**Kick-off: four-axis palletizing robot arm**

Our dealers serve small packing halls that still stack cartons and sacks by hand. They want a floor-mounted palletizing robot arm that they can install and service themselves. We plan 300 a year.

**Work**
- Payload 100 kg including the gripper; goods up to 600 × 400 mm.
- Reach 2,512 mm, from the turning axis to the centre of the tool flange. The flange stays level.
- At 1.5 m from the turning axis, the flange works from 0.3 to 1.7 m above the floor.
- Pallets may stand anywhere around the robot, with no blind sector.
- At least 110 deg/s at the waist and the arm, and 250 deg/s at the flange.
- Repeatability within 0.5 mm.
- The load must not drop if the power fails.

**Site**
- Many halls have beams at 2.6 m. The arm must stay below them in every position.
- Mass up to 850 kg, for the dealers' one-tonne hoists.
- Dust and hose-down cleaning: IP65.
- Supply 380 V three-phase, 7.65 kVA. The control cabinet is a separate project.

**Interfaces**
- Tool flange to ISO 9409-1-100-6-M8.
- Eight M20 floor anchors at (±221, ±191) and (±138, ±215) mm from the turning axis.
- At the wrist, the gripper needs 6 bar air from a 10 mm tube, and 24 V signals. The lines must be led along the arm so that passing goods can't catch them.

**Service**
A dealer must be able to change any motor without taking the arm's joints apart, and to renew the grease of the heavily loaded drives from outside.

**Cost**
The arm without its cabinet may cost us €15,000 to make. Tooling has to suit this volume. Processes and suppliers are open.

## Design

**1. What the load asks of each axis**

With a level flange, the payload loads each arm link as if it hung at that link's end. I take a lower arm of 1,020 mm and a forearm of 1,035 mm. The payload then asks 100 × 9.81 × 1.02 = 1,000 N m of the lower arm and 1,015 N m of the forearm. With the links' own weight I estimate 2,160 N m and 1,140 N m.

The shoulder stands 260 mm ahead of the waist and 660 mm up, and the flange is 225 mm ahead of the wrist. With the lower arm 80° forward and the forearm 9° down, the reach is 260 + 1,005 + 1,022 + 225 = 2,512 mm.

**2. Both arm motors at the shoulder**

A motor at the elbow would be simpler. But motor and reducer weigh 12.9 + 26.4 = 39 kg, which adds 39 × 9.81 × 1.02 = 390 N m at the shoulder and also has to be swung by the waist. So both drives sit on the shoulder axis. One turns the lower arm. The other turns a 395 mm crank, whose push rod moves the forearm's tail.

The linkage folds as the rod nears the arm. I stop it where the rod still has a lever of 395 × sin 19° = 129 mm. There it carries at most 1,140 / 0.129 = 8.8 kN at rest. Polyurethane buffers stand 2° beyond each end of the permitted angle between the arms.

The rod pulls 300 mm to the side of the crank's reducer face. At the drive's peak, 4,000 / 0.129 = 31 kN would tilt that reducer with 9.3 kN m, and its bearings are rated 3.9 kN m. A steady shaft in a 6211 bearing therefore supports the crank on the rod's side.

**3. Springs carry the lower arm**

The shoulder reducer is rated 1,600 N m, too little for 2,160. A counterweight at 0.4 m would need 1,440 / (9.81 × 0.4) = 367 kg and break the mass limit.

Two nested springs do it instead. Their rates add up to about 19 N/mm. With the arm level they are compressed by about 400 mm and pull 7.6 kN on a 189 mm lever, about 1,440 N m. The motor holds the remaining 700 to 750 N m.

**4. Rods keep the flange level**

Four axes leave no motor for tilt. A chain over sprockets would level the flange but needs tensioning. Two rods and a bell crank at the elbow form parallelograms on sealed bearings. The payload's offset gives 100 × 9.81 × 0.225 = 221 N m. The upper rod's lever is shortest with the forearm 22° up: 298 × sin 15° = 77 mm, so the payload alone puts 2.9 kN on it.

**5. A hollow waist that passes 180°**

A motor on the waist axis would block the cables. It stands 130 mm to the side and drives a hollow reducer through 26 and 104 teeth, 139:1 in all. The gears come before the reducer, so their 0.24 mm of play shrinks to 0.24 / 104 / 34.86 × 2,512 = 0.17 mm at full reach.

The range is ±182°. A fixed stop would leave a blind sector, so a finger on the turret pushes a dog that swings between two pins.

**6. Motors and reducers**

| Axis | Need | Given, rated / peak |
|---|---|---|
| Waist | 2,420 N m to bring the payload (100 × 2.512² = 631 kg m²) to 110 deg/s in 0.5 s, plus the links | 1,673 / 4,900 N m |
| Lower arm | about 740 N m held | 1,600 / 4,000 N m |
| Crank | 1,140 N m held | 1,600 / 4,000 N m |
| Flange | 94 N m to bring a 600 × 400 mm load (4.3 kg m²) to 250 deg/s in 0.2 s | 207 / 612 N m |

The cost aim decides that waist, lower arm and crank use the same type of 3.8 kW motor, and both shoulder axes the same 145:1 reducer. At 131 deg/s that motor turns at 3,170 rpm, below its 3,500. Its 20 N m brake holds 20 × 145 = 2,900 N m.

**7. Iron near the floor, aluminium at the end**

At 300 a year, sand castings need only patterns and core boxes and give hollow, ribbed shapes. Weldments would need fixtures and much labour for the same boxes. Base, turret, lower arm, crank and push rod are ductile iron. Forearm, wrist, bell crank and levelling rods are A356. The forearm is estimated at 34 kg; in iron it would be about 90.

**8. Pivots that stay tight and clean**

The linkage's pivots use taper roller bearings, because their play can be set out. Shims do this in the forks, and a ground spacer under a nut in the eyes. Lip seals and O-ringed caps close them, and each joint has a grease port. Bores are 50 mm at the elbow, 40 mm at wrist, push rod and bell crank, and 25 mm at the levelling rods and the balancer's rod eye.

**9. Lines inside the arm**

Cables and air climb through the waist tube. Between its clamps 680 mm are free, so they twist 182 / 0.68 = 268° a metre, against a rated 360. Two shoulder motor cables leave through each turret wall. Four lines go on to the wrist: round a loose drum at the shoulder, inside both arms, and in a wave of 36 mm radius between the elbow's lugs. That is 4.5 times the 8 mm cables' diameter, where flexing cables commonly ask 7.5. Before release the wave must be widened, or cables chosen that are rated for it.

**Making**
- Iron and aluminium castings: 1.2° draft, 3 mm of stock on milled faces, cores for hollows and large bores.
- Linkage shafts and pins: 42CrMo4, turned, hardened and ground.
- Waist gears: 16MnCr5, hobbed and case-hardened.
- Springs: SiCr wire, coiled and shot peened.
- Hatch covers, clamp bars and connector bracket: laser-cut sheet, bent where needed.
- Gaskets and cable clamps: die-cut nitrile rubber.
- Drum, tube liners and spring guide: turned acetal.
- Bought: motors, reducers, bearings, seals, connectors, buffers and fasteners.

**Assembly and service**
1. Press the cable tube into the base. Fit the waist gearbox, then the dowelled turret.
2. Join lower arm, crank, drum and steady shaft on the bench. Lower them between the turret's cheeks, then fit reducers, plates and motors from both sides.
3. Hang the forearm, push rod and wrist. Press on both bearing cones of a fork before closing its caps.
4. Fit the balancer with the arm upright. The barrel's floor holds the springs while the rod is joined; a long screw then draws their load on to the rod.
5. Fit the waist motor, levelling linkage, wrist drive and tool flange.
6. Draw in the harness and tighten its clamps, fit the waist stop and connector panel, grease, and set the axes to their zero marks.

Each motor comes off with four flange screws once its axis is supported. The waist's pinion comes out with its motor. The three large reducers have grease plugs; the wrist's is filled for life.

**Check against the brief**
- Payload 100 kg: drives meet the static load; full duty, and the tilt that an off-centre load puts on the waist's and flange's bearings, to be tested. The tilt must first be worked out against the makers' ratings.
- Reach: met, 2,512 mm, with the flange about 0.52 m above the floor.
- Working height at 1.5 m: met, from below 0.3 m to 1.91 m.
- Level flange: met by the linkage, whose rods match their arms at 1,020 and 1,035 mm, between equal levers of 312 and 298 mm.
- No blind sector: met, ±182°.
- Speeds: met, 128 deg/s at the waist and 131 at the arm against 110, 297 at the flange against 250.
- Repeatability: to be tested. The waist gears use 0.17 mm of it.
- Power failure: met for an arm at rest, 2,900 N m of brake against 1,140; stopping from full speed is to be tested. The gripper must hold its goods by itself.
- Beam at 2.6 m: met within the controlled range, 2,286 mm at most. The forearm's upper limit of 22° sees to that; 45° would reach 2.63 m.
- Mass: met by the 715 kg design figure. My sum by links is nearer 760 kg, also under 850; weigh the first one.
- IP65: to be tested.
- Supply 7.65 kVA: to be tested over a cycle. All motors at rated power together would exceed it, with 3 × 3.8 + 1 = 12.4 kW, so the controller must limit their joint power.
- Tool flange: met in threads, recess, dowel and outside diameter. It is turned to the standard's 125 mm, which a 132 mm rim would miss by 7, and keeps 62.5 − 50 − 4 = 8.5 mm of steel outside the M8 threads.
- Floor anchors: met, eight 22 mm holes for M20 at (±221, ±191) and (±138, ±215) mm.
- Gripper air and signals: met at the wrist, with a 10 bar coupling on the 10 mm tube and a 60 V socket.
- Gripper lines: met along both arms, missed at elbow and wrist, where they lie open to passing goods. Before release a flexible cover at each place must keep goods off and leave the lines room to move; the forearm would strike a rigid one as it swings. The covers' cut, their fixings and their wear over the joints' whole swing have to be worked out.
- Motor change and grease: met, by four screws a motor and by fill and drain plugs on the three large reducers.
- Cost: not costed; quotes have to be summed against the €15,000 before release. Shared drives, repeated pivots and sand castings serve it.

**Stops that can't yet catch a runaway arm**
- The waist stop is bare steel. It holds the drive's torque but not a run into it at full speed and reach. It needs a buffer for the payload's 0.5 × 631 × 2.23² = 1,570 J plus the links' share and the drive's push, with its travel beyond ±182°. That share, the buffer's stroke and the load that dog, pins and finger then bear have to be worked out.
- The forearm's limits against the level, 22° up and 122° down, are kept by the controller alone. Buffered stops on the turret must catch the crank just beyond both; their room beside the lower arm has to be worked out.

Both needs are missed so far, and no arm may ship without these stops. The model doesn't show the changes required before release or shipping yet: it lacks the stronger steady bearing, the remedy for the elbow's tight cable bend, the flexible covers at elbow and wrist, the waist stop's buffer and the crank's buffered stops.

**Weak spots still open**
- At the fold, full crank torque would put about 50 kN on the steady bearing, above its static rating of 29 kN. The controller must therefore cap the push rod's force at 17 kN, which is 17 × 0.129 = 2.2 kN m of torque at the fold and leaves 50 × 17 / 31 = 27 kN on the bearing. The brake is outside that cap: its 2,900 N m can still put 36 kN on the bearing in a stop at the fold. So a stronger bearing must replace the 6211 before release. A 6311 bears 45 kN, but its 120 × 29 mm need room in the arm that has to be worked out.
- Thick places in the lower arm, wrist, lower rod and motor plates may hold small shrinkage voids. X-ray the first castings, and change their feeders or chills if voids show.
- Long castings need their edges dressed by hand before painting.

design.py (build123d, millimetres) builds the pieces and their assembly, and ends with product, the parts list, where each made piece names the folder of its shop programs. Its other words: bodies: what moves as one, the first standing still; joins: how the copies of a body hold; joints: a tree, each at 0 in the pose drawn; stops: copies that meet at the end of a range; loops: pins that close a linkage; couples: gears, screws, belts and cables; followers: pushed along until they touch; springs: their two ends; cables: drawn only; order: each copy with the way it comes from, and how far; show: about six seconds of the product at work; stands: false if it is held, hung or bolted down; mounted: what a wall, door or bench holds; pushed: stays until it is moved on; yearly: how many are made in a year; spec: the ratings, loads, sizes and flows of such a product; drives: what moves each axis; tools: tool points with their payload; unit: two parts of one bought reducer or screw; tolerances: datums, sizes and fits that matter, by piece. Part 1 of 5:

FILE: design.py
"""Four-axis palletizing robot, 100 kg at 2,512 mm."""

from collections import defaultdict
from dataclasses import dataclass, replace
from functools import cache
from itertools import pairwise
from math import acos, asin, atan2, cos, degrees, hypot, radians, sin, sqrt, tan

from build123d import *


def polar(radius, angle, about=(0, 0)):
    return about[0] + radius * cos(radians(angle)), about[1] + radius * sin(radians(angle))


def circle_of(diameter, count, start=0):
    return [polar(diameter / 2, start + 360 * k / count) for k in range(count)]


def four(x, y):
    return [(x, y), (-x, y), (-x, -y), (x, -y)]


def oblong(x0, x1, y0, y1, radius=0):
    return [(x0, y0, radius), (x1, y0, radius), (x1, y1, radius), (x0, y1, radius)]


# ---------------------------------------------------------------- linkage
# A link lies in its own XY plane, with X along it and Z toward the near side (-y).
SHOULDER = (260, 660)
LOWER_ARM, FOREARM, CRANK = 1020, 1035, 395
ARM_LEAN, FOREARM_RISE = 23.8, 18.3  # back from upright, up from level
TAIL_ANGLE = 171.5  # from the forearm to its tail
REAR_LEVER = polar(312, 156)  # shoulder to lower rod, and elbow to lower rod
FRONT_LEVER = polar(298, 37)  # elbow to upper rod, and wrist to upper rod
FLANGE_AHEAD, FLANGE_BELOW = 225, 153
TRUNNION = (-290, 638)  # the balancer swings here
BALANCER_ARM = (200, 93)  # radius and angle of its pin on the lower arm

ARM_ANGLE, CRANK_ANGLE = 90 + ARM_LEAN, FOREARM_RISE + TAIL_ANGLE
ELBOW = polar(LOWER_ARM, ARM_ANGLE, SHOULDER)
WRIST = polar(FOREARM, FOREARM_RISE, ELBOW)
CRANK_PIN = polar(CRANK, CRANK_ANGLE, SHOULDER)
TAIL = polar(CRANK, TAIL_ANGLE)
ROD_FOOT = (SHOULDER[0] + REAR_LEVER[0], SHOULDER[1] + REAR_LEVER[1])
BALANCER_LEVER, BALANCER_PIN = polar(*BALANCER_ARM), polar(BALANCER_ARM[0], ARM_ANGLE + BALANCER_ARM[1], SHOULDER)
BALANCER_SPAN = hypot(BALANCER_PIN[0] - TRUNNION[0], BALANCER_PIN[1] - TRUNNION[1])
BALANCER_ANGLE = degrees(atan2(BALANCER_PIN[1] - TRUNNION[1], BALANCER_PIN[0] - TRUNNION[0]))

# Ranges from upright (axis 2, forward) and from level (axis 3, downward).
WAIST_RANGE, ARM_RANGE, FOREARM_RANGE, FLANGE_RANGE = (-182, 182), (-50, 97), (-22, 122), (-360, 360)
# The crank folds 71 degrees from square to the lower arm, which leaves the push rod a lever of 129 mm, and meets a buffer 2 degrees further on.
LEADING = 71  # axis 2 leads axis 3 by as much at full reach, where the forearm's tail has a buffer too
FOLD, OVERRUN = 90 - LEADING, 2
FOLDED = TAIL_ANGLE - 90 - FOLD  # how far axis 3 then leads axis 2
ARM_STOPS = (ARM_RANGE[0] - 0.5, ARM_RANGE[1] + 0.5)  # axis 2 meets its buffers here; they hold the drive's peak within 3 degrees, and the links are free that far
FAR_MOTOR_TURN = -10  # the crank's motor turns its flat to the lower rod as that passes over it

# ---------------------------------------------------------------- shop sizes
DRAFT, STOCK, LEAD, THROUGH = 1.2, 3, 0.8, 0.5  # casting draft, machining stock, lead-in, run-out of a bore
RELIEF = 1.5  # cast round the far end of a through bore
PRESS, PIN_PRESS, SEAT_FIT = 0.07, 0.04, 0.03  # interference of a shaft from 45 mm, of a small pin and of a bearing
SLIP, WIDE_SLIP, RUBBER_GRIP = 0.06, 0.16, 2  # play of a bored and of a milled pilot; oversize of rubber in a cast opening
CONE_SLIP = 0.01  # g6: the cone under a nut slides on its pin
KEY_UNDER, KEYWAY_OVER, FLANK_PLACE = 0.02, 0.06, 0.03  # DIN 6885: an h9 key in a D10 keyway, and how closely each flank is held
DOWEL_POSITION = 0.04  # the zone of two dowel holes that are reamed through one jig's bushes
PITCH = {3: 0.5, 4: 0.7, 5: 0.8, 6: 1, 8: 1.25, 10: 1.5, 12: 1.75, 16: 2, 20: 2.5}
TAP_DRILL = {3: 2.5, 4: 3.3, 5: 4.2, 6: 5, 8: 6.8, 10: 8.5, 12: 10.2, 16: 14, 20: 17.5}
CLEAR = {3: 3.4, 4: 4.5, 5: 5.5, 6: 6.6, 8: 9, 10: 11, 12: 13.5, 16: 17.5, 20: 22}
HEAD = {3: 5.5, 4: 7, 5: 8.5, 6: 10, 8: 13, 10: 16, 12: 18, 16: 24, 20: 30}
KEY = {3: 2.5, 4: 3, 5: 4, 6: 5, 8: 6, 10: 8, 12: 10, 16: 14, 20: 17}
COUNTERBORE = {5: 9.5, 6: 11, 8: 15, 10: 18, 12: 20, 16: 26}
# The small fillets in the inside corners of the castings are left out
CLAMP_HOLE = 9  # holds a casting on the machine's table
PLUG, PLUG_PITCH, PLUG_LENGTH = 10, 1, 8  # ISO 9974-4 M10x1


@dataclass(frozen=True)
class Bearing:
    name: str
    bore: float
    outer: float
    width: float
    cone: float
    cup: float
    race: float
    angle: float
    rollers: int
    grams: tuple
    abutment: float = 0  # the bore that the cage needs in what bears on the cup's thin face


@dataclass(frozen=True)
class Pivot:
    """A pair of taper roller bearings with their seal and cap. In a fork, shims set their preload. Back to back on a pin, a sleeve parts the cups,
    a spacer that is ground to suit parts the cones, and a nut on a tab washer clamps the cones and the spacer solid."""
    size: str
    bearing: Bearing
    seal: tuple
    cap: float
    cap_thick: float
    circle: float
    screw: int
    spigot: float
    cord: float
    shim: float
    sleeve: float = 0
    spacer: float = 0
    nut: tuple = ()
    tab_washer: tuple = ()
    screws: int = 6
    screw_length: int = 12

    @property
    def nose(self):
        return self.spigot - self.shim

    @property
    def cups_end(self):
        return self.spigot + 2 * self.bearing.cup + self.sleeve

    @property
    def shoulder(self):
        return self.cups_end - self.bearing.cup + self.bearing.width

    @property
    def nut_seat(self):
        return self.spigot + self.bearing.cup - self.bearing.width

    @property
    def between_cones(self):
        return self.sleeve + 2 * (self.bearing.width - self.bearing.cone)

    @property
    def groove(self):
        return self.bearing.outer - self.cord - 1

    @property
    def groove_depth(self):
        return GROOVE_LAND + (self.cord + 1) / 2

    @property
    def fork_shoulder(self):
        return self.spigot + self.bearing.width

    def seal_floor(self, cone):
        """The shoulder that the seal stops on, behind a cone that ends at that depth."""
        return cone + 0.25 + self.seal[2]


# Bearings, seals, sleeves and nuts under the caps
SMALL = Pivot("Small", Bearing("32005", 25, 47, 15, 15, 11.5, 18.7, 16, 19, (36, 74), 44.2), (30, 42, 5), 76, 8, 62, 5, 12, 1.5, 0, 6, 30, (38, 7, 5), (42, 32, 10.5))
MIDDLE = Pivot("Middle", Bearing("30208", 40, 80, 19.75, 18, 16, 32.3, 14, 17, (139, 281), 74.2), (50, 72, 5), 110, 9, 96, 6, 11, 2, 0.5, 50, 48, (58, 9, 6), (62, 50, 17.5))
LARGE = Pivot("Large", Bearing("30210", 50, 90, 21.75, 20, 17, 36.7, 16, 20, (175, 355)), (60, 80, 7), 124, 10, 108, 6, 8, 2, 0.5)
STUB = replace(LARGE, cap_thick=13, screws=12, screw_length=20)  # the far side of the elbow, whose cap carries the bell crank
CAP_RECESS, CAP_BOSS, NUT_PITCH, TAB_THICK = 5, (18, 4), 1.5, 1.25
CAGE_ROOM, CAP_RELIEF, GROOVE_LAND = 3.6, 5, 1.2  # depth of the cage's room in an eye; where it ends in a cap; from a cap's flange to its groove
# A tie through the hollow elbow shaft joins the two caps and takes the rollers' thrust, 3.2 kN at the fold, off the fork's lugs
TIE, TIE_BORE, TIE_ENDS, TIE_THREAD, TIE_SCREW, GREASE_WAY = 20, 24, (5, 2), 10, (10, 140, 16), 3  # ends: the floors of the near and the far cap; screw: size, length and grip in the tie
EYE, EYE_GAP, LUG = 54, 3, 30  # small pivots: length of the eye, its gap, and the lug that holds the pin
PIN_SPIGOT, PIN_COLLAR, PIN_SCREW, PIN_WASHER, COLLAR = 32, 44, 10, (10.5, 42, 5), (8, 3)
GAUGE_HOLE = 5  # an axis is at its zero when two of these line up

# Faces across the arm, measured toward the near side
HUB_FACE, CHEEK_IN, CHEEK_OUT = 124, 128, 240
ELBOW_FACE, ELBOW_GAP, ELBOW_HUB = 112, 70, 66
WRIST_FACE, WRIST_GAP, WRIST_HUB = 98, 58, 54
FORK_NEAR, FORK_FAR, FORK_GAP, CRANK_TIP = 234, 118, (157, 195), (161, 191)
TOP_EYE, TAIL_BOSS = (52, 183), 46
BELL_HUB, BELL_PLATE = (-245, -128), (-245, -197)
EAR_FACE, UPPER_EYE, LOWER_EYE = -55, -108, -248
BALANCER_SIDE = -HUB_FACE - EYE_GAP - EYE / 2

# ---------------------------------------------------------------- drives
DECK, DECK_RECESS, DECK_UNDER = 180, 6, 144
WAIST_CASE, WAIST_CARRIER, WAIST_PILOT = 347, 260, 280
CASE_BOTTOM, CASE_TOP, FLOOR, FLOOR_THICK, MOTOR_SEAT = 184, 260, 318, 18, 494
CASE_SCREWS, CARRIER_SCREWS = circle_of(320, 12, -1), circle_of(200, 9)
TURRET_SCREWS = [polar(160, a) for a in (-106, -76, -36, -12, 12, 36, 74, 104, 126, 144)]  # none lies under a cheek, where no cutter could face its seat
TURRET_DOWELS = [polar(150, 89), polar(150, 269)]
MODULE, PINION_TEETH, GEAR_TEETH, BACKLASH = 2, 26, 104, 0.12
PINION_ANGLE = 194
PINION = polar(MODULE * (PINION_TEETH + GEAR_TEETH) / 2, PINION_ANGLE)
GEAR_SEAT, GEAR_WIDTH, GEAR_WEB, GEAR_BORE, GEAR_SCREWS = 272, 20, 12, 78, circle_of(92, 6)
PINION_BEARING, PINION_JOURNAL, PINION_BEARING_AT, PINION_TOP = (40, 68, 15), 40.02, 302, MOTOR_SEAT - 10  # 6008 on an m5 seat
PINION_BALL = 7.9
POCKET_FLOOR, PEDESTAL_BORE = CASE_TOP + 6.5, 104  # the pinion's pocket ends above the O-ring's bore
FILL_PORT, DRAIN_PORT = (-23, 290), (164, 195)  # angle and height: grease goes in beside the gears, and out at the reducer's foot
WAIST_MARKS = (264, 104)
TUBE, TUBE_BORE, TUBE_COLLAR, TUBE_TOP, TUBE_SEAL = 70, 62, (75, 5), 330, (70, 90, 10)
LINER_BORE, LINER_RIM, LINER_SPIGOT = 56, (72, 8), 14  # a bell mouth in each end of the tube
LANES, LANE_CIRCLE = (10, 7, 7, 13, 8, 8, 13, 7, 13, 7, 6, 6), 41  # the cables round the tube's axis
CLAMP_BORE, CLAMP_CIRCLE, CLAMP_RUBBER, CLAMP_SQUEEZED = 100, 70, 12, 10.5  # slit rubber, swelled against cables and bore by two plates
BASE_CLAMP, TURRET_CLAMP = (-300, 80), (100, 410)  # forward and up: 680 mm of free cable lie between them, 270 degrees a metre at the waist's ends
ARM_RUBBER, ARM_SQUEEZED, CLAMP_BAR, BARS = 8, 7, (13, 38), [(-13, 0), (13, 0)]
BAR_HOLES, TAPPED_BAR = [(0, -11), (0, 11)], 5  # two screws a bar, so that the tapped bar inside the casting can't turn with them
CLIP_BORE, CLIP_BAND, CLIP_LANES = 19, 15, [(2, -5.5), (6.5, 0), (2, 5.5), (-5, 0)]  # the four lines to the wrist are 20 across, and squeeze the clips' rubber
ARM_CLIP, FOREARM_CLIP, WRIST_CLIP = (168, -100, -12), (962, 55), (122, 8)  # along and across; in the arm's foot, also its tilt
DRUM_JOURNAL, DRUM_BARREL, DRUM_FLANGES, DRUM_FLANGE = 58, 100, (200, 150), 4  # the drum turns with the harness on the steady shaft, and covers the crank's cup
DRUM_ENDS, DRUM_HUB = (5.5, 39.5), (88, 1.5)  # it lies between the crank's faced hub and the steady bearing
ARM_LANES = ((-19, 8), (-7.5, 7), (4, 8), (17, 10))  # place and size of the four that go on to the wrist
EARTH_WIRE, BASE_EARTH, TURRET_EARTH, EARTH_PAD = 6, (0, -62), (56, -92), (22, 3)  # the pads are machined and left bare
REDUCER_FLANGE, REDUCER_BODY, REDUCER_OUTPUT, REDUCER_PILOT = (280, 22), 240, 210, (90, 5)
REDUCER_FACE, CARRIER_END, OUTPUT_SEAT, INPUT_HUB = 224, 212, 204, (40, 200, 256)
PLATE_SCREWS, OUTPUT_SCREWS = circle_of(260, 12, 15), [polar(75, 120 * k + a) for k in range(3) for a in (-24, 0, 24)]
PLATE, PLATE_THICK, PLATE_BOSS, PLATE_PAD = 286, 16, (220, 28), (152, 38)
PLATE_SEAL, PLATE_SPIGOT, PLATE_RING, PLATE_PLUGS = (40, 62, 7), (200, 188, 10), (195, 3), [polar(94, 90), polar(94, 248)]  # fill and drain
WAIST_CASE_RING, WAIST_CARRIER_RING, OUTPUT_RING, WRIST_RING = (276, 2.5), (84, 2.5), (180, 2.5), (106, 2)  # O-rings of the reducers
SUPPORT, SUPPORT_BALL = (200, 250, 24), 12.5
STEADY, STEADY_BALL, STEADY_FACE, STEADY_SHAFT, STEADY_HEAD = (55, 100, 21), 14, 40, 60, (68, -88, -68)  # 6211: bears the crank on the push rod's side, 224 mm from its reducer's bearings
PULLER = (20, 32)  # thread and depth in the steady shaft's head: a spindle draws it out against the crank's hub, with about 100 kN
WRIST_DECK, WRIST_FLANGE, WRIST_BODY, WRIST_OUTPUT = -67, (156, 14), 124, 104
WRIST_SCREWS, TOOL_SCREWS = circle_of(141, 8, 22.5), circle_of(82, 12, 15)
ADAPTER_FLANGE, ADAPTER_BOSS, ADAPTER_SPIGOT, ADAPTER_SEAL = 8, (116, 16), (100, 4), (30, 47, 7)
TOOL_TOP, TOOL_PILOT, TOOL_FACE = 62, 3, FLANGE_BELOW + WRIST_DECK  # below the wrist's deck
TOOL_FLANGE, TOOL_RECESS, TOOL_HOLES, TOOL_DOWEL = 125, (63, 6), circle_of(100, 6), (polar(50, 90), 8)  # ISO 9409-1-100-6-M8
WAIST_REDUCTION, SHOULDER_RATIO, FLANGE_RATIO, EFFICIENCY = 34.86, 145, 81, 0.8
WAIST_TORQUE, SHOULDER_TORQUE, FLANGE_TORQUE, STARTING = 1960, 1600, 245, 2.5  # N m that the reducers are rated for, and the multiple that they bear in speeding up


@dataclass(frozen=True)
class Motor:
    square: float
    circle: float
    screw: int
    pilot: float
    shaft: float
    shaft_length: float
    key: tuple
    flange: float
    step: float
    stator: float
    brake: float
    length: float
    rated: float
    peak: float

    @property
    def holes(self):
        return circle_of(self.circle, 4, 45)


MAIN = Motor(130, 145, 8, 110, 24, 50, (8, 3), 14, 5, 132, 174, 210, 15, 45)
LITTLE = Motor(80, 90, 5, 70, 19, 35, (6, 2.5), 9, 3, 100, 132, 158, 3.2, 9.6)

# ---------------------------------------------------------------- base
FOOT, BASE_PARTING = 31, 16
FOOT_QUARTER = [(268, 62, 300), (250, 152, 40), (266, 232, 30), (133, 274, 20), (108, 250, 30)]
DRUM = [(300, FOOT), (262, FOOT + 2, 60), (224, 74, 90), (206.5, DECK - 16), (205, DECK)]
ANCHORS, ANCHOR_SPOT = four(221, 191) + four(138, 215), 48
FOOT_PINS = four(182, 242)  # they also hold the base on the machine
BOX_REAR, BOX_HALF, BOX_BOTTOM, BOX_TOP, BOX_WALL = -475, 176, 16, 176, 10
BOX_PLAN = [(BOX_REAR - 40, BOX_HALF, 0), (-282, BOX_HALF, 30), (-244, 132, 60), (-100, 132, 0)]  # drawn in for a spanner on the rear anchors
PAD_AT, PAD_WIDTH, PAD_FACE, PAD_TOP, PAD_HOLES = 61, 32, 257, 70, (20, 61)
DECK_CLAMPS = circle_of(236, 9, 20)
FLOOR_DRAINS = [polar(112, a) for a in (-100, -35, 52, 100, 134)]
HATCH, HATCH_COVER, HATCH_DEPTH, HATCH_SCREWS, SHEET = 290, 330, 10, circle_of(312, 6), 3
PANEL, PANEL_MIDDLE, PANEL_OPENING, GASKET, SQUEEZED = (330, 140), 96, (286, 96), 2, 1.7
PANEL_THICK, PANEL_RIM = 12, 27  # the tapped holes in the panel and in the rim behind it are blind, so that none lets water by
PANEL_SCREWS = four(154, 59) + four(66, 59)
FOOT_RELIEF, BOX_BLEND = (90, 6), 20  # the foot stands on its four corners
HATCH_DRAINS = circle_of(264, 3, 60)  # the drum drains through its hatch and under the foot; the connector box is sealed from it
SOCKETS, SOCKET_FOOT, SOCKET_HOLE, SOCKET_SCREWS, SOCKET_TAIL = [(-106, 0), (-26, 0)], (43, 115), (35, 86), four(16, 51.5), 18  # heavy connector size 16B
SOCKET_LEVERS = (57, 132)  # over both locking levers, open
AIR_PORT, AIR_HOLE, AIR_TUBE, AIR_SEAL, EARTH_STUD = (30, -26), 20.5, 10, (20.7, 28, 1.5), (30, 26)
BOARD, BOARD_AT, BOARD_SCREWS, SPACER = (90, 70, 1.6), (94, 0), four(40, 30), 10
CELLS, CELL_PEGS, CELL_PEG = [(-16, 11), (-16, -11)], [(2.75, 6), (49.23, -6)], 2.64  # Keystone 2460 holders
DOG_AT, DOG_SEAT, DOG_LENGTH, DOG_WIDTH, DOG_THICK, DOG_PIN = (-356, 0), 198, 176, 26, 25, 20
DOG_PLAY = 1.5  # under the pin's head: the dog's plate is used as rolled, up to 1 mm over its thickness
STOPS, STOP_SEAT, STOP_PIN, STOP_DEPTH = [(-268, -88), (-268, 88)], 190, (20, 50), 24
FINGER_FACE, FINGER_TOP, FINGER_BOTTOM, FINGER_THICK, FINGER_SCREWS = 238, 296, 208, 20, [(-13, 283), (13, 283)]
FITTED, FITTED_THREAD, FITTED_HEAD = (12, 25), (10, 16), (18, 9)  # shoulder screws in reamed holes, which shear at 75 kN
FINGER_DOWEL, FINGER_DOWEL_AT, FINGER_HEEL = (12, 24), (0, 262), 250  # at the drive's peak the dowel takes 33 kN, and each screw 22 kN across and 10 kN along
# The stop is bare steel. It bears 11 kN m, more than the reducer does, but isn't made for a run into it at full speed and reach.

# ---------------------------------------------------------------- turret
CHEEK, WALL_IN, WALL_OUT, FRONT_WALL, APRON = 153, 200, 222, 14, 303  # the apron ends above the waist's grease plug
TURRET_SIDE = [(-18, FLOOR - STOCK, 0), (112, FLOOR - STOCK, 30), (170, APRON, 10), (330, APRON, 0), (409, 620, 0), (390, 690, 0), (122, 690, 0)]
TURRET_CONE = [(264, -3, 198), (700, 151, 399)]  # height, centre, radius
SKIRT = [(70, -212, 0), (-172, -196, 30), (-218, -108, 60), (-262, 8, 20), (-262, 295, 20), (-140, 295, 30), (-40, 212, 40), (70, 212, 0)]
SKIRT_FOOT = {1: (-150, -198, 30), 2: (-206, -104, 60)}  # corners that are drawn in at the floor
SKIRT_TOP = [(-300, 426), (-168, 430), (-79, 452), (-48, 446), (90, 496)]
WINDOW = [(46, 419, 5), (-88, 341, 4), (8, 338, 5)]
NOTCH_BOTTOM = 425
MOTOR_CABLE_HOLE, GROMMET, GROMMET_LANES = (215, 470), (40, 48), ((6, 13), (-9, 7))  # the plugs pass the hole, and the split grommet grips both cables
SPOT_FACE = (26, 2)  # under an M12 washer
YOKE = [(-256, 330, 0), (-196, 330, 0), (-198, 470, 200), (-258, 690, 30), (-346, 672, 30)]
# Three ribs, each as its plan and its side, make a box of the yoke and lead the springs' pull to the far cheek and the screwed ring: at 8.2 kN the iron bears 70 MPa, and the trunnions give 0.2 mm
YOKE_RIBS = [([(-258, 30), (-200, 30), (-196, 40), (106, 57), (106, 73), (-200, 58), (-258, 58)], [(-256, 330), (110, 330), (110, 400), (-20, 430, 300), (-226, 556, 10), (-256, 556)]),
             ([(-258, 274), (-146, 274, 20), (-46, 192, 50), (48, 192), (48, 208), (-40, 208, 40), (-140, 290, 30), (-258, 290)], [(-256, 330), (40, 330), (52, 476), (-226, 556, 10), (-256, 556)]),
             (oblong(-260, -246, 40, 280), oblong(-270, -240, 330, 505))]
STOP_RIB, STOP_BOSS = 24, (42, 26)  # thickness; diameter and length of the boss under a buffer of axis 2
FRONT_STOP_RIB, REAR_STOP_RIB = [(182, 330), (240, 330), (316, 424), (254, 484, 20), (248, 514), (226, 508), (198, 452, 60)], [(169, 448), (194, 463), (262, 384), (228, 330), (210, 330), (210, 360, 20)]
TRUNNION_BOSS, TRUNNION_GAP, TRUNNION_BUSH, YOKE_THICK, YOKE_PAD = 105, 6, (20, 23, 20, 30), 26, 3
TRUNNION_BORE, TRUNNION_FLANGE, TRUNNION_SCREWS, TRUNNION_FLOAT = 25, (64, 8), circle_of(48, 4, 45), 2  # the last: from the barrel's boss to the pin's shoulder
YOKE_CLAMP = ((-282, 576), 20)  # holds the turret on the machine
BRACKET_FOOT, BRACKET_FACE, BRACKET_SCREWS, BRACKET_DOWELS = (112, 445), 226, four(28, 42), [(0, -44), (0, 44)]

# ---------------------------------------------------------------- links
RING, SLOT, ARM_WALL, ARM_BLEND = 165, (-94, 40), 9, 10
ARM_ROWS = [(0, -158, 70, 117, 34), (60, -150, 52, 116, 32), (150, -135, 24, 110, 28), (260, -127, 10, 95, 26), (400, -117, 8, 84, 24),
            (560, -103, 13, 82, 22), (700, -90, 25, 88, 18), (770, -96, 31, 96, 12), (840, -108, 40, 100, 8), (930, -90, 53, 100, 8),
            (LOWER_ARM, -66, 64, 100, 8)]  # along, front, rear, half width, corner
FORK_ROOT = 738
ARM_EARS = [(340, 15), (430, 16), (580, 22)]  # they hold the arm on the machine and are milled off last
ARM_WAY, ARM_WAY_AT = (62, 80), (726, -33)  # the harness leaves the arm here
SLACK_BEND, SLACK_CREST, SLACK_TROUGH = 36, 18, -48  # the harness lies in a wave between the fork's lugs, with 150 mm to give as the elbow opens: its bends' radius, and their centres across the arm
CRANK_ARM = (-55, 5)
BUFFER, BUFFER_AT = (40, 30, 10, 12), (234, -15.5, -35)  # diameter, height and stud; where the crank meets it
TAIL_STOP, FORK_BRIDGE = ((-120, 26, -36), -31), (46, 38)  # where the root of the forearm's tail meets its buffer, and how that lies; the bridge between the lugs that carries it
ARM_BUFFER, SLOT_END = (40, 20, 10, 12), 38  # the slot's end in the arm's front
FRONT_STOP, REAR_STOP = ((SLOT_END - 1, -150, -27), 0), ((-44.5, 199, -104), -20.2)  # where the slot's end and the balancer's lever meet their buffers, and how those lie
CRANK_CLAMPS = [(160, 10), (160, 85), (190, 48)]
PUSH_UPPER = [(196, 30, 8), (300, 56, 260), (690, 46, 900), (850, 28, 240), (950, -26, 0), (1010, -20, 0), (1010, 52, 0), (975, 82, 30), (705, 102, 900), (300, 114, 0), (196, 96, 8)]
PUSH_LOWER = [(0, -50, 0), (48, -38, 120), (120, 8, 300), (250, 82, 230), (410, 80, 6), (410, 148, 8), (118, 152, 14), (-10, 52, 0)]
PUSH_PARTING = 172
PUSH_CLAMPS = [(815, 66), (290, 116)]
PUSH_RIB = (335, 82)
FOREARM_SIDE = [(-336, 123, 3), (-311, 84, 20), (-284, 52, 14), (-184, 29, 14), (-150, 44, 40), (-100, 14, 30), (-56, -58, 50), (50, -66, 50), (92, -18, 30),
                (215, 20, 500), (620, 10, 2500), (880, -16, 600), (1050, -50, 0), (1050, 46, 0), (900, 56, 600), (400, 102, 4000), (-60, 128, 2000)]
FOREARM_HALF, FOREARM_WALL, FOREARM_NECK = 64, 8, (895, 960, 50)
FOREARM_PADS = [(-246, 123), (-183, 124), (614, 81)]
FOREARM_CLAMPS = [(957, 16), (62, -8)]
FOREARM_COVER, FOREARM_HATCH, FOREARM_COVER_AT, FOREARM_COVER_SCREWS = (150, 66), (112, 38), (400, 58), four(66, 24)
WAY_IN, WAY_OUT, CORE_HOLE = (106, 1, (44, 52)), (899, 55, (62, 56)), (-191, 122, (82, 44))  # along, up and size of the openings in the forearm
FOREARM_MARK, ELBOW_MARK = (85, 58), -32  # they line up with the elbow square
BELL_CLAMPS = [(-150, 104), (110, 128), (-20, 116)]
ROD_CLAMP_FROM_END, ROD_CLAMP_HOLE = 62, 5.5
LOWER_BAR, UPPER_BAR = (-4, 46, 34), (-24, 22, 28)  # edges and thickness of the levelling rods
TUB = [(88, -112), (100, -70, 300), (116, 64)]  # radius and height of the wrist's bowl
WRIST_HALF, TUB_WALL, EAR_BACK, EAR_WEB, EAR_RIBS = 85, 7, -106, -94, -66  # the last three: the ear's back, the floor of its pocket and the crest of its ribs
EAR_ROOT = [(120, -50), (140, -50), (206, 80), (120, 80)]  # the ear's rear rib runs down into a solid pad and the bowl's wall
WRIST_SIDE = [(0, -54), (62, -52, 150), (168, -106, 8), (205, -106), (205, -4), (142, 22, 60), (60, 41, 200), (0, 50)]
WRIST_CREASE, WRIST_FLARE = [(128, 48), (212, -112)], [(-1, WRIST_HALF - 2), (212, WRIST_HALF + 9)]  # the sides flare out toward the bowl, and end in a step
CONNECTOR_FACE, CONNECTOR_SCREWS, CONNECTOR_FRONT = 107, [(166, -10), (225, -24)], 296
CONNECTOR_FLANGE, USER_SOCKET, USER_AIR = (12, 134, 70), (38, 104), (38, 46)  # across and up the bracket's front flange

# ---------------------------------------------------------------- balancer, inside
BARREL, BARREL_REAR, BARREL_FRONT, BARREL_BORE, BARREL_WALL = 194, -420, 182, 159.9, 9
MOUTH_DEPTH, BARREL_NECK, BARREL_LINER = 30, 163, (160, 3, 578)  # the plastic liner leads the outer spring; the bored mouth grips it, the cast necks only steady it, and its far end is free to grow
COVER_THICK, COVER_SCREWS, COVER_BOSS = 16, circle_of(175, 8, 22.5), (56, 34)
ROD, ROD_BUSH, ROD_THREAD, ROD_TAPPED, SHANK = 30, (30, 34, 30), 16, 34, 78
ROD_STUD, PLATE_SCREW = (55, 24), 80  # the stud's length and its grip in the eye; the screw, threaded to its head, that draws the spring plate off the barrel's floor
PISTON, PISTON_THICK, PISTON_TO_PIN = 150, 16, 715
COVER_SPIGOT, GUIDE_STEP, REAR_PLUG = 8, 6, 42
GUIDE_SEAT, GUIDE_LENGTH, ROD_FLATS = (60, 20), 240, (27, 20)  # the guide leaves half of the inner spring free at most, too short to buckle, and steadies the rod


@dataclass(frozen=True)
class Spring:
    """One of two nested springs, wound in opposite hands. 
     step: how far its seats stand in from the outer spring's."""
    wire: float
    outer: float
    coils: int
    free: float
    step: float

    @property
    def guide(self):
        return self.outer - 2 * self.wire - 2

    @property
    def ends(self):
        return BALANCER_SPAN - PISTON_TO_PIN + self.step, BARREL_FRONT - COVER_SPIGOT - self.step

    @property
    def fitted(self):
        return self.ends[1] - self.ends[0]


OUTER_SPRING, INNER_SPRING = Spring(14, 150, 13, 700, 0), Spring(11, 116, 17, 700, GUIDE_STEP)
SPRING_WIRE = "EN 10270-2 FDSiCr, 1580 MPa"  # oil-hardened; both springs are shot peened before they are painted


# ================================================================ features
def seat(x, y, z, way=1):
    """A face square to Z that looks along +Z or -Z."""
    return Plane((x, y, z), (1, 0, 0), (0, 0, way))


def rounded(points, plane=Plane.XY):
    """A face through corners (x, y) or (x, y, radius)."""
    corners = [(Vector(p[0], p[1]), p[2] if len(p) > 2 else 0) for p in points]
    bends = []
    for k, (here, radius) in enumerate(corners):
        back, ahead = (corners[k - 1][0] - here).normalized(), (corners[(k + 1) % len(corners)][0] - here).normalized()
        half = acos(max(-1, min(1, back.dot(ahead)))) / 2
        middle = here + (back + ahead).normalized() * (radius / sin(half) - radius) if radius else None
        bends.append((here + back * (radius / tan(half)), middle, here + ahead * (radius / tan(half))))
    edges = []
    for (start, middle, end), following in zip(bends, bends[1:] + bends[:1]):
        edges += [Edge.make_three_point_arc(start, middle, end)] if middle is not None else []
        edges.append(Edge.make_line(end, following[0]))
    face = Face(Wire(edges))
    return plane.from_local_coords(face if face.normal_at().Z > 0 else -face)


def centred(size, radius, at=(0, 0)):
    return oblong(at[0] - size[0] / 2, at[0] + size[0] / 2, at[1] - size[1] / 2, at[1] + size[1] / 2, radius)


def octagon(across, corner, radius=0):
    a, b = across / 2, across / 2 - corner
    return [(x, y, radius) for x, y in ((a, -b), (a, b), (b, a), (-b, a), (-a, b), (-a, -b), (-b, -a), (b, -a))]


def prism(points, start, end, plane=Plane.XY):
    with BuildPart() as part:
        extrude(rounded(points, plane.offset(start)), end - start, plane.z_dir)
    return part.part


def slab(points, low, high, parting=0, edge=0, plane=Plane.XY):
    """An outline drawn both ways from the mould's parting, with draft and rounded rims."""
    parting = min(max(parting, low), high)
    with BuildPart() as part:
        face = rounded(points, Plane.XY.offset(parting))
        for end, side in ((high, face), (low, -face)):
            if end != parting:
                extrude(side, abs(end - parting), taper=DRAFT)
        for end in (high, low):
            if edge and end != parting:
                fillet(part.edges().filter_by_position(Axis.Z, end - 0.01, end + 0.01), edge)
    return part.part.moved(plane.location)


def turned(profile, at=Plane.XY):
    """A half section (radius, height) turned about Z."""
    with BuildPart() as part:
        revolve(rounded(profile, Plane.XZ), Axis.Z)
    return part.part.moved(at.location)


def ring(bore, outer, low, high, at=Plane.XY):
    return turned(oblong(bore / 2, outer / 2, low, high), at)


def boss(at, radius, low, high, parting=0, edge=2, plane=Plane.XY):
    """A round boss with draft from the parting."""
    parting = min(max(parting, low), high)
    rim = [(radius - abs(z - parting) * tan(radians(DRAFT)), z, edge * (z != parting)) for z in sorted({low, parting, high})]
    return turned([(0, low), *rim, (0, high)], seat(*at, 0)).moved(plane.location)


def stepped(steps, lead=LEAD):
    """The outside of a shaft from (diameter, from, to), rising along Z, with a chamfer on each outer corner."""
    points = []
    for k, (d, low, high) in enumerate(steps):
        below, above = (steps[k - 1][0] if k else 0), (steps[k + 1][0] if k + 1 < len(steps) else 0)
        first, last = (max(0, min(lead, (d - other) / 2 - 0.2)) for other in (below, above))
        points += [(d / 2 - first, low), (d / 2, low + first)] if first else [(d / 2, low)]
        points += [(d / 2, high - last), (d / 2 - last, high)] if last else [(d / 2, high)]
    return points


def bored(steps, lead=LEAD):
    """The inside from (diameter, from, to), rising along Z, with a lead-in at each end."""
    points = [(d / 2, z) for d, low, high in steps for z in (low, high)]
    (r0, z0), (r1, z1) = points[0], points[-1]
    return ([(r0 + lead, z0), (r0, z0 + lead)] if r0 else [points[0]]) + points[1:-1] + ([(r1, z1 - lead), (r1 + lead, z1)] if r1 else [points[-1]])


@dataclass(frozen=True)
class Turned:
    """A lathe piece: its outside and inside, both rising along Z, grooves (root diameter, from, to) in its outside, what is drilled in it, and where its end is threaded."""
    outside: list
    inside: list = None
    grooves: tuple = ()
    features: tuple = ()
    thread: tuple = ()

    def solid(self):
        inside = self.inside or [(0, self.outside[0][1]), (0, self.outside[-1][1])]
        with BuildPart() as part:
            add(turned(self.outside + inside[::-1]))
            for root, low, high in self.grooves:
                add(ring(root, 2 * max(r for r, _ in self.outside) + 2, low, high), mode=Mode.SUBTRACT)
            machine(self.features)
        return part.part


@dataclass(frozen=True)
class Seat:
    """A faced boss and the bores (diameter, depth) in it. last_lead: the last bore has a lead-in too."""
    name: str
    at: Plane
    face: float
    steps: tuple = ()
    last_lead: bool = False

    def cut(self):
        wall = [(d / 2, -z) for (_, top), (d, depth) in pairwise(((0, 0), *self.steps)) for z in (top, depth)]
        if self.last_lead:
            r, z = wall[-2]
            wall[-2:-1] = [(r + LEAD, z), (r, z - LEAD)]
        mouth = [(wall[0][0] + LEAD, 0), (wall[0][0], -LEAD)] if wall else []
        rim = max(self.face / 2, mouth[0][0] if mouth else 0)
        profile = [(0, STOCK + 2), (rim, STOCK + 2), *([(rim, 0)] if self.face else []), *mouth, *wall[1:]]
        add(turned(profile + [(0, profile[-1][1])], self.at), mode=Mode.SUBTRACT)


@dataclass(frozen=True)
class Flat:
    """A milled rectangle, and how much metal stands over it."""
    name: str
    at: Plane
    size: tuple
    stock: float = STOCK

    def cut(self):
        add(prism(centred(self.size, 0), 0, self.stock + 1, self.at), mode=Mode.SUBTRACT)


@dataclass(frozen=True)
class Keyway:
    """A groove down from the end of a shaft, on its +X side. Its walls are straight from the radius reach outward."""
    name: str
    at: Plane
    width: float
    reach: float
    depth: float

    def cut(self):
        with Locations(self.at.location * Pos(self.reach, 0, -self.depth)):
            add(ring(0, self.width, 0, self.depth + 1), mode=Mode.SUBTRACT)
            add(prism(oblong(0, self.width, -self.width / 2, self.width / 2), 0, self.depth + 1), mode=Mode.SUBTRACT)


@dataclass(frozen=True)
class Holes:
    """Drilled holes under a face; tapped, reamed or counterbored. above: how far metal may stand over the face."""
    name: str
    at: Plane
    points: list
    d: float
    depth: float
    tap: float = 0
    thread: float = 0
    pitch: float = 0
    counterbore: tuple = ()
    reamed: bool = False
    above: float = 0
    point: float = 140

    def cut(self):
        top = self.above
        profile = [(0, top)]
        if self.counterbore:
            profile += [(self.counterbore[0] / 2, top), (self.counterbore[0] / 2, top := -self.counterbore[1])]
        if self.tap:
            profile += [(self.tap / 2, top), (self.tap / 2, top := -self.thread)]
        profile += [(self.d / 2, top), (self.d / 2, -self.depth), (0, -self.depth - self.d / 2 / tan(radians(self.point / 2)))]
        with Locations(*[self.at.location * Pos(*p) for p in self.points]):
            add(turned(profile), mode=Mode.SUBTRACT)


def tapped(name, at, points, size, thread, pitch=0, **more):
    drill = size - pitch if pitch else TAP_DRILL[size]
    return Holes(name, at, points, drill, thread + 3 * (pitch or PITCH[size]), size, thread, pitch, **more)


def clearance(name, at, points, size, depth, sunk=0, **more):
    return Holes(name, at, points, CLEAR[size], depth + 1, counterbore=(COUNTERBORE[size], sunk) if sunk else (), **more)


def plug_hole(name, at, depth, **more):
    return tapped(name, at, [(0, 0)], PLUG, depth, PLUG_PITCH, **more)


def clamp_holes(at, points, depth, d=CLAMP_HOLE, **more):
    return Holes("clamping holes", at, points, d, depth, **more)


def radial(radius, angle, z, about=(0, 0)):
    """A face that looks away from an axis along Z."""
    return Plane((*polar(radius, angle, about), z), (0, 0, 1), (*polar(1, angle), 0))


def zero_mark(at, depth=5):
    return Holes("zero mark", at, [(0, 0)], GAUGE_HOLE, depth, above=1, point=118)


def machine(features):
    for feature in features:
        feature.cut()


@dataclass(frozen=True)
class Casting:
    """What the pattern forms, the rooms that cores leave in it, and what stands inside those rooms."""
    skin: Part
    rooms: list
    inner: tuple = ()

    def solid(self):
        with BuildPart() as part:
            add(self.skin)
            for room in self.rooms:
                add(room, mode=Mode.SUBTRACT)
            for body in self.inner:
                add(body)
        return part.part


def cored(at, d, depth, bottom=None):
    """The room that a core leaves for a bore."""
    bottom = (bottom or d) / 2 - STOCK
    wall = [(d / 2 - STOCK, STOCK + 6), (d / 2 - STOCK, -depth[0] + STOCK), (bottom, -depth[0] + STOCK), (bottom, -depth[1])] if isinstance(depth, tuple) else [(bottom, STOCK + 6), (bottom, -depth)]
    return turned([(0, STOCK + 6), *wall, (0, wall[-1][1])], at)


def cored_through(at, length, d):
    """The core of a through bore, with the relief at its far end."""
    with BuildPart() as core:
        add(cored(at, d, length))
        add(ring(0, d + 4, -length - 5, RELIEF - length, at))
    return core.part


def cored_eye(pivot, at, length):
    """The core of an eye. At the far end its hole stays as cast, as the seal's shoulder."""
    return cored(at, pivot.bearing.outer, (pivot.cups_end, length + 5), pivot.seal[1]) if pivot is MIDDLE else cored(at, pivot.seal[1], length + 5)


def smooth(rows, count):
    """Rows at even steps, on curves through the given ones that never overshoot them."""
    rates = [[(v - u) / (b[0] - a[0]) for u, v in zip(a, b)] for a, b in pairwise(rows)]
    slopes = [rates[0], *([2 * p * q / (p + q) if p * q > 0 else 0 for p, q in zip(a, b)] for a, b in pairwise(rates)), rates[-1]]
    out = []
    for i in range(count):
        x = rows[0][0] + (rows[-1][0] - rows[0][0]) * i / (count - 1)
        k = max(j for j in range(len(rows) - 1) if rows[j][0] <= x)
        h = rows[k + 1][0] - rows[k][0]
        t = (x - rows[k][0]) / h
        out.append([(1 + 2 * t) * (1 - t) ** 2 * a + t * (1 - t) ** 2 * h * p + t * t * (3 - 2 * t) * b + t * t * (t - 1) * h * q
                    for a, b, p, q in zip(rows[k], rows[k + 1], slopes[k], slopes[k + 1])])
    return out


def beam(rows):
    """A loft along X through rows (x, y0, y1, half width, corner), drafted from z = 0."""
    with BuildPart() as part:
        sections = []
        for x, y0, y1, half, corner in rows:
            lean = half * tan(radians(DRAFT + 0.3))
            corners = [(y0, 0), (y0 + lean, -half, corner), (y1 - lean, -half, corner), (y1, 0), (y1 - lean, half, corner), (y0 + lean, half, corner)]
            sections.append(rounded(corners, Plane.YZ.offset(x)))
        loft(sections)
    return part.part


def cap_holes(pivot, at):
    return tapped("cap screws", at, circle_of(pivot.circle, pivot.screws), pivot.screw, pivot.screw_length - pivot.cap_thick + pivot.screw + 4)


def fork_seat(name, pivot, at, face):
    return [Seat(name, at, face, ((pivot.bearing.outer - SEAT_FIT, pivot.fork_shoulder), (pivot.seal[1], pivot.seal_floor(pivot.fork_shoulder))), True), cap_holes(pivot, at)]


def eye_seat(name, pivot, at, face):
    bores = (pivot.bearing.outer - SEAT_FIT, pivot.cups_end), (pivot.bearing.abutment, pivot.cups_end + CAGE_ROOM), (pivot.seal[1], pivot.seal_floor(pivot.shoulder))
    return [Seat(name, at, face, bores, True), cap_holes(pivot, at)]


def pin_seat(name, at, face):
    return Seat(name, at, face, ((PIN_COLLAR + 1, COLLAR[1]), (PIN_SPIGOT, LUG + THROUGH)), True)


def clamp_wall(outline, at):
    """A wall square to X with the bore of a harness clamp."""
    x, z = at
    with BuildPart() as wall:
        add(prism(outline, x, x + CLAMP_RUBBER, Plane.YZ))
        add(ring(0, CLAMP_BORE, -1, CLAMP_RUBBER + 1, Plane.YZ.shift_origin((0, 0, z)).offset(x)), mode=Mode.SUBTRACT)
    return wall.part


# ================================================================ base
HATCH_FACE = seat(0, 0, HATCH_DEPTH, -1)
PANEL_FACE = Plane((BOX_REAR, 0, PANEL_MIDDLE), (0, -1, 0), (-1, 0, 0))
BOX_LEAN, BOX_EDGE = (BOX_TOP - BOX_BOTTOM) * tan(radians(DRAFT + 0.3)), 12
PANEL_SEAT = [(-BOX_HALF, BOX_BOTTOM - PANEL_MIDDLE), (BOX_HALF, BOX_BOTTOM - PANEL_MIDDLE), *[(way * (BOX_HALF - BOX_LEAN), BOX_TOP - PANEL_MIDDLE, BOX_EDGE) for way in (1, -1)]]  # its rim, which is broken by 0.4
BASE_PAD = seat(*BASE_EARTH, DECK_UNDER - EARTH_PAD[1], -1)
BASE_FEATURES = [
    Seat("foot", seat(0, 0, 0, -1), 730),
    Seat("hatch", seat(0, 0, 0, -1), 0, ((HATCH_COVER + 4, HATCH_DEPTH),)),
    Seat("deck", seat(0, 0, DECK), 420, ((WAIST_CARRIER + WIDE_SLIP, DECK_RECESS), (TUBE_COLLAR[0] + 1, DECK_RECESS + TUBE_COLLAR[1]), (TUBE, DECK - DECK_UNDER + 1))),
    Seat("dog post", seat(*DOG_AT, DOG_SEAT), 50, ((DOG_PIN - 4, 24),)),
    *[Seat("stop post", seat(*at, STOP_SEAT), 46, ((STOP_PIN[0] - SEAT_FIT, STOP_DEPTH),)) for at in STOPS],
    Holes("anchor holes", seat(0, 0, FOOT), ANCHORS, CLEAR[20], FOOT + 1, counterbore=(ANCHOR_SPOT, 2), above=50),
    clamp_holes(seat(0, 0, DECK_UNDER, -1), DECK_CLAMPS, DECK - DECK_UNDER + STOCK + 1),
    Holes("locating pins", seat(0, 0, 0, -1), FOOT_PINS, 10, FOOT + 1),
    clearance("carrier screws", seat(0, 0, DECK_UNDER, -1), CARRIER_SCREWS, 16, DECK - DECK_UNDER, 1, above=1),
    tapped("hatch screws", HATCH_FACE, HATCH_SCREWS, 6, 12),
    Seat("earth pad", BASE_PAD, EARTH_PAD[0] + 4),
    Flat("panel seat", PANEL_FACE, (2 * BOX_HALF + 8, BOX_TOP - BOX_BOTTOM + 8)),
    zero_mark(seat(*polar(WAIST_CASE / 2 + 10, WAIST_MARKS[1]), DECK)),
    tapped("earth stud", BASE_PAD, [(0, 0)], 6, 12),
    tapped("panel screws", PANEL_FACE, PANEL_SCREWS, 6, 14),
    *[tapped("transport pads", Plane((0, way * PAD_FACE, 0), (-way, 0, 0), (0, way, 0)), [(x, z) for x in (-PAD_AT, PAD_AT) for z in PAD_HOLES], 12, 18, above=2) for way in (-1, 1)],
]

@cache
def base_casting():
    half = FOOT_QUARTER + [(-x, y, r) for x, y, r in FOOT_QUARTER[::-1]]
    bell = turned([(0, -STOCK), (400, -STOCK), (400, FOOT - 1), *DRUM[:-1], (DRUM[-1][0], DECK + STOCK), (0, DECK + STOCK)])
    with BuildPart() as box:
        loft([rounded([(x, side * (y - inset), r) for side in (1, -1) for x, y, r in BOX_PLAN[::side]], Plane.XY.offset(z)) for z, inset in ((BOX_BOTTOM, 0), (BOX_TOP, BOX_LEAN))], ruled=True)
        fillet([e for e in box.edges().group_by(Axis.Z)[-1] if abs(e.center().Y) > 1], BOX_EDGE)
        split(bisect_by=Plane.YZ.offset(BOX_REAR - STOCK))
    with BuildPart() as blend:  # where the box meets the drum
        add(bell)
        add(box.part)
        fillet([e for e in blend.edges(Select.NEW) if FOOT + 14 < e.center().Z < BOX_TOP - 16], BOX_BLEND)
        add(slab(oblong(-246, -120, -BOX_HALF, BOX_HALF), BASE_PARTING + 4, DECK), mode=Mode.INTERSECT)
    with BuildPart() as skin:
        add(bell)
        add(slab(half + [(x, -y, r) for x, y, r in half[::-1]], -STOCK, 200, BASE_PARTING), mode=Mode.INTERSECT)
        fillet([e for f in skin.faces() if abs(f.normal_at().Z) < 0.05 and f.center().Z < FOOT for e in f.edges() if e.bounding_box().min.Z > FOOT - 3], 4)
        add(box.part)
        add(blend.part.scale(0.996, about=(0, 0, -FOOT)))  # runs out into both
        for angle in (0, 90):
            add(slab(centred((600, FOOT_RELIEF[0]), 0), -STOCK - 1, FOOT_RELIEF[1], -STOCK - 1).rotate(Axis.Z, angle), mode=Mode.SUBTRACT)
        for x in (-PAD_AT, PAD_AT):
            for way in (-1, 1):
                add(slab(oblong(x - PAD_WIDTH / 2, x + PAD_WIDTH / 2, *sorted((way * 205, way * PAD_FACE)), 4), -STOCK, PAD_TOP + 2, BASE_PARTING, 3))
        add(boss(DOG_AT, 22, BOX_TOP - 4, DOG_SEAT + STOCK))
        for at in STOPS:
            add(boss(at, 19, BOX_TOP - 4, STOP_SEAT + STOCK))
        add(slab(oblong(-362, -318, -166, -146, 4), BOX_TOP - 8, BOX_TOP + 10, edge=2))  # pad
    drum = turned([(0, -STOCK - 5), (HATCH / 2, -STOCK - 5), (HATCH / 2, FOOT - 3), (222, FOOT - 3, 8), (204, 80, 40), (190, 160, 12), (140, 160, 6), (126, DECK_UNDER, 6), (0, DECK_UNDER)])
    with BuildPart() as tunnel:  # inside the connector box
        inside = BOX_HALF - BOX_WALL - 3
        plan = [(BOX_REAR + PANEL_RIM, inside, 8), (-316, inside, 8), (-256, 113, 40), (-150, 113)]
        add(prism(plan + [(x, -y, *r) for x, y, *r in plan[::-1]], BOX_BOTTOM + BOX_WALL, BOX_TOP - BOX_WALL - 9))
        add(prism(oblong(-PANEL_OPENING[0] / 2, PANEL_OPENING[0] / 2, -PANEL_OPENING[1] / 2, PANEL_OPENING[1] / 2, 10), -PANEL_RIM - 10, 5, PANEL_FACE))
        add(clamp_wall(oblong(-BOX_HALF, BOX_HALF, BOX_BOTTOM, BOX_TOP), BASE_CLAMP), mode=Mode.SUBTRACT)
    return Casting(skin.part, [drum, tunnel.part, cored(seat(0, 0, DECK), TUBE, 45)], (boss(BASE_EARTH, EARTH_PAD[0] / 2, DECK_UNDER - EARTH_PAD[1] - STOCK, DECK_UNDER + 4, DECK_UNDER + 4, 1),))


def make_base():
    with BuildPart() as base:
        add(base_casting().solid())
        machine(BASE_FEATURES)
    return base.part


# ================================================================ waist gear housing
PEDESTAL_PLUG = Plane((PINION[0] - 22, PINION[1] - MAIN.square / 2 - 3, 452), (1, 0, 0), (0, -1, 0))
FILL_PLUG = radial(184, *FILL_PORT)
JOINT_FACE, JOINT_ARC = (276, 364), (-118, 154)  # the raised ring that carries the turret
HOUSING_FEATURES = [
    Seat("reducer face", seat(0, 0, CASE_TOP, -1), 390, ((WAIST_PILOT + WIDE_SLIP, 7),)),
    Seat("pinion bearing", seat(*PINION, PINION_BEARING_AT + 21), 0, ((PINION_BEARING[1] + 0.02, 25),)),  # H7: the bearing floats, and comes out with the motor
    Seat("tube seal", seat(0, 0, FLOOR - 1), 0, ((TUBE_SEAL[1], TUBE_SEAL[2]),)),
    Seat("motor", seat(*PINION, MOTOR_SEAT), 190, ((MAIN.pilot + WIDE_SLIP, 6),)),
    tapped("case screws", seat(0, 0, CASE_TOP, -1), [(x, -y) for x, y in CASE_SCREWS], 12, 24),
    tapped("turret screws", seat(0, 0, FLOOR), TURRET_SCREWS, 12, 24),
    Holes("dowels", seat(0, 0, FLOOR), TURRET_DOWELS, 12, 21, reamed=True),
    tapped("motor screws", seat(*PINION, MOTOR_SEAT), MAIN.holes, MAIN.screw, 18),
    plug_hole("grease port", PEDESTAL_PLUG, 26),
    Holes("grease port", FILL_PLUG, [(0, 0)], PLUG - PLUG_PITCH, 56, PLUG, 12, PLUG_PITCH),
]


def joint_pad(low, high):
    with BuildPart() as pad:
        revolve(rounded(oblong(JOINT_FACE[0] / 2, JOINT_FACE[1] / 2 - 1, low, high), Plane.XZ).rotate(Axis.Z, JOINT_ARC[0]), Axis.Z, JOINT_ARC[1] - JOINT_ARC[0])
    return pad.part


@cache
def housing_casting():
    top = FLOOR - 1
    with BuildPart() as skin:
        add(boss((0, 0), JOINT_FACE[1] / 2, CASE_TOP - STOCK, top, top))
        add(boss(PINION, 58, CASE_TOP - STOCK, top, top))
        add(joint_pad(top, FLOOR + STOCK))
        rows = [(top, 112, 55), (350, 113, 53), (415, MAIN.square - 2, 16), (MOTOR_SEAT + STOCK, MAIN.square, 14)]
        loft([rounded(oblong(-a / 2, a / 2, -a / 2, a / 2, r), seat(*PINION, z)) for z, a, r in rows], ruled=True)
        add(turned([(0, -8), (12, -8), (11, 0, 1), (0, 0)], PEDESTAL_PLUG))
        add(prism([(-10, -10, 9), (top - FILL_PORT[1], -11), (top - FILL_PORT[1], 11), (-10, 10, 9)], -6, 0, FILL_PLUG))
    low = CASE_TOP - STOCK - 5
    gear = turned([(0, low), (133, low), (131, 300, 8), (0, 300)])
    wide = PEDESTAL_BORE / 2
    column = turned([(0, POCKET_FLOOR), (36, POCKET_FLOOR, 3), (36, 300), (31, 300), (31, 318), (40, 327, 4), (wide, 420, 30), (wide, MOTOR_SEAT + 8), (0, MOTOR_SEAT + 8)], seat(*PINION, 0))
    return Casting(skin.part, [gear, column, ring(0, TUBE + 8, 295, FLOOR + 8)])


def make_waist_housing():
    with BuildPart() as housing:
        add(housing_casting().solid())
        add(joint_pad(FLOOR, FLOOR + STOCK + 1), mode=Mode.SUBTRACT)
        machine(HOUSING_FEATURES)
    return housing.part


# ================================================================ turret
SIDE = Plane.XZ  # x forward, y up, z toward the near side
YOKE_FACES = (BALANCER_SIDE + TRUNNION_BOSS + TRUNNION_GAP + YOKE_THICK, BALANCER_SIDE - TRUNNION_BOSS - TRUNNION_GAP - YOKE_THICK)
FINGER_PLANE = Plane((FINGER_FACE, 0, 0), (0, 1, 0), (1, 0, 0))


def across(x, z, side, way):
    """A face of the turret that looks to the near side (1) or the far side (-1)."""
    return Plane(SIDE.location * seat(x, z, side, way).location)


def stop_pad(lean, stop):
    """Where the buffer stands that the lower arm meets at this lean."""
    at, angle = stop
    return Plane(SIDE.location * Pos(*SHOULDER) * Rot(0, 0, 90 - lean) * Pos(*at) * Rot(0, 0, angle) * Plane.YZ.location).offset(-ARM_BUFFER[1])


CHEEKS = [across(*SHOULDER, way * CHEEK_OUT, way) for way in (1, -1)]
STOP_PADS = [stop_pad(lean, stop) for lean, stop in zip(ARM_STOPS, (REAR_STOP, FRONT_STOP))]
REDUCER_SEAT = CHEEK_OUT - REDUCER_FACE + REDUCER_FLANGE[1]
BRACKET_PAD = across(*BRACKET_FOOT, -BRACKET_FACE, -1)
TRUNNION_PADS = [across(*TRUNNION, side + way * YOKE_PAD, way) for side, way in zip(YOKE_FACES, (1, -1))]
TURRET_PAD = seat(*TURRET_EARTH, FLOOR + FLOOR_THICK + EARTH_PAD[1])
TURRET_FEATURES = [
    Seat("waist face", seat(0, 0, FLOOR, -1), JOINT_FACE[1] + 14),
    *[Seat("cheek", at, 2 * CHEEK + 8, ((PLATE + 1, REDUCER_SEAT), (REDUCER_BODY + WIDE_SLIP, REDUCER_SEAT + 24))) for at in CHEEKS],
    Seat("bracket pad", BRACKET_PAD, 146),
    *[tapped("reducer screws", Plane(at.location * Rot(0, 0, turn)).offset(-REDUCER_SEAT), PLATE_SCREWS, 10, 24) for at, turn in zip(CHEEKS, (0, -FAR_MOTOR_TURN))],
    *[tapped("buffers", at, [(0, 0)], ARM_BUFFER[2], ARM_BUFFER[3] + 3) for at in STOP_PADS],
    tapped("bracket screws", BRACKET_PAD, BRACKET_SCREWS, 12, 24),
    Holes("bracket dowels", BRACKET_PAD, BRACKET_DOWELS, 12, 21, reamed=True),
    Seat("earth pad", TURRET_PAD, EARTH_PAD[0] + 4),
    tapped("earth stud", TURRET_PAD, [(0, 0)], 6, 12),
    Holes("waist screws", seat(0, 0, FLOOR + FLOOR_THICK), TURRET_SCREWS, CLEAR[12], FLOOR_THICK + 1, counterbore=SPOT_FACE, above=1),
    Holes("dowels", seat(0, 0, FLOOR, -1), [(x, -y) for x, y in TURRET_DOWELS], 12.03, FLOOR_THICK + 1, reamed=True),
    *[Seat("trunnion pad", at, TRUNNION_FLANGE[0] + 12) for at in TRUNNION_PADS],
    *[Holes("trunnion", at, [(0, 0)], TRUNNION_BORE, YOKE_THICK + YOKE_PAD + 1, reamed=True) for at in TRUNNION_PADS],
    *[tapped("trunnion screws", at, TRUNNION_SCREWS, 6, 15) for at in TRUNNION_PADS],
    *[clamp_holes(across(*YOKE_CLAMP[0], side, way), [(0, 0)], YOKE_THICK + 1, YOKE_CLAMP[1], above=1) for side, way in zip(YOKE_FACES, (1, -1))],
    Holes("drains", seat(0, 0, FLOOR + FLOOR_THICK), FLOOR_DRAINS, CLAMP_HOLE, FLOOR_THICK + 1),
    Flat("finger seat", FINGER_PLANE.shift_origin((FINGER_FACE, 0, (FINGER_HEEL + FINGER_TOP) / 2)), (60, FINGER_TOP - FINGER_HEEL + 8)),
    Holes("finger dowel", FINGER_PLANE, [FINGER_DOWEL_AT], FINGER_DOWEL[0] - SEAT_FIT, FINGER_DOWEL[1] / 2 + 2, reamed=True, point=118),
    Holes("finger screws", FINGER_PLANE, FINGER_SCREWS, FITTED[0], 17, reamed=True),
    tapped("finger screws", FINGER_PLANE, FINGER_SCREWS, FITTED_THREAD[0], 33),
    *[zero_mark(Plane((SHOULDER[0] + CHEEK + 7, way * (CHEEK_IN + 10), SHOULDER[1]), (0, 1, 0), (1, 0, 0))) for way in (1, -1)],
]


def turret_cone(wall=0):
    with BuildPart() as cone:
        loft([Face(Wire.make_circle(r - wall, seat(x, 0, z))) for z, x, r in TURRET_CONE], ruled=True)
    return cone.part


def skirt(wall=0):
    """The tray behind the cheeks, or with a wall the room in it."""
    low, high = FLOOR - STOCK, 520
    faces = [rounded(points, Plane.XY.offset(z)) for points, z in (([SKIRT_FOOT.get(k, p) for k, p in enumerate(SKIRT)], low), (SKIRT, high))]
    with BuildPart() as tray:
        loft([Face(f.outer_wire().offset_2d(-wall, Kind.INTERSECTION)) for f in faces] if wall else faces, ruled=True)
        add(ring(0, 900, low - 1, FLOOR + FLOOR_THICK) if wall else prism([*SKIRT_TOP, (90, 600), (-300, 600)], -400, 400, SIDE), mode=Mode.SUBTRACT)
    return tray.part
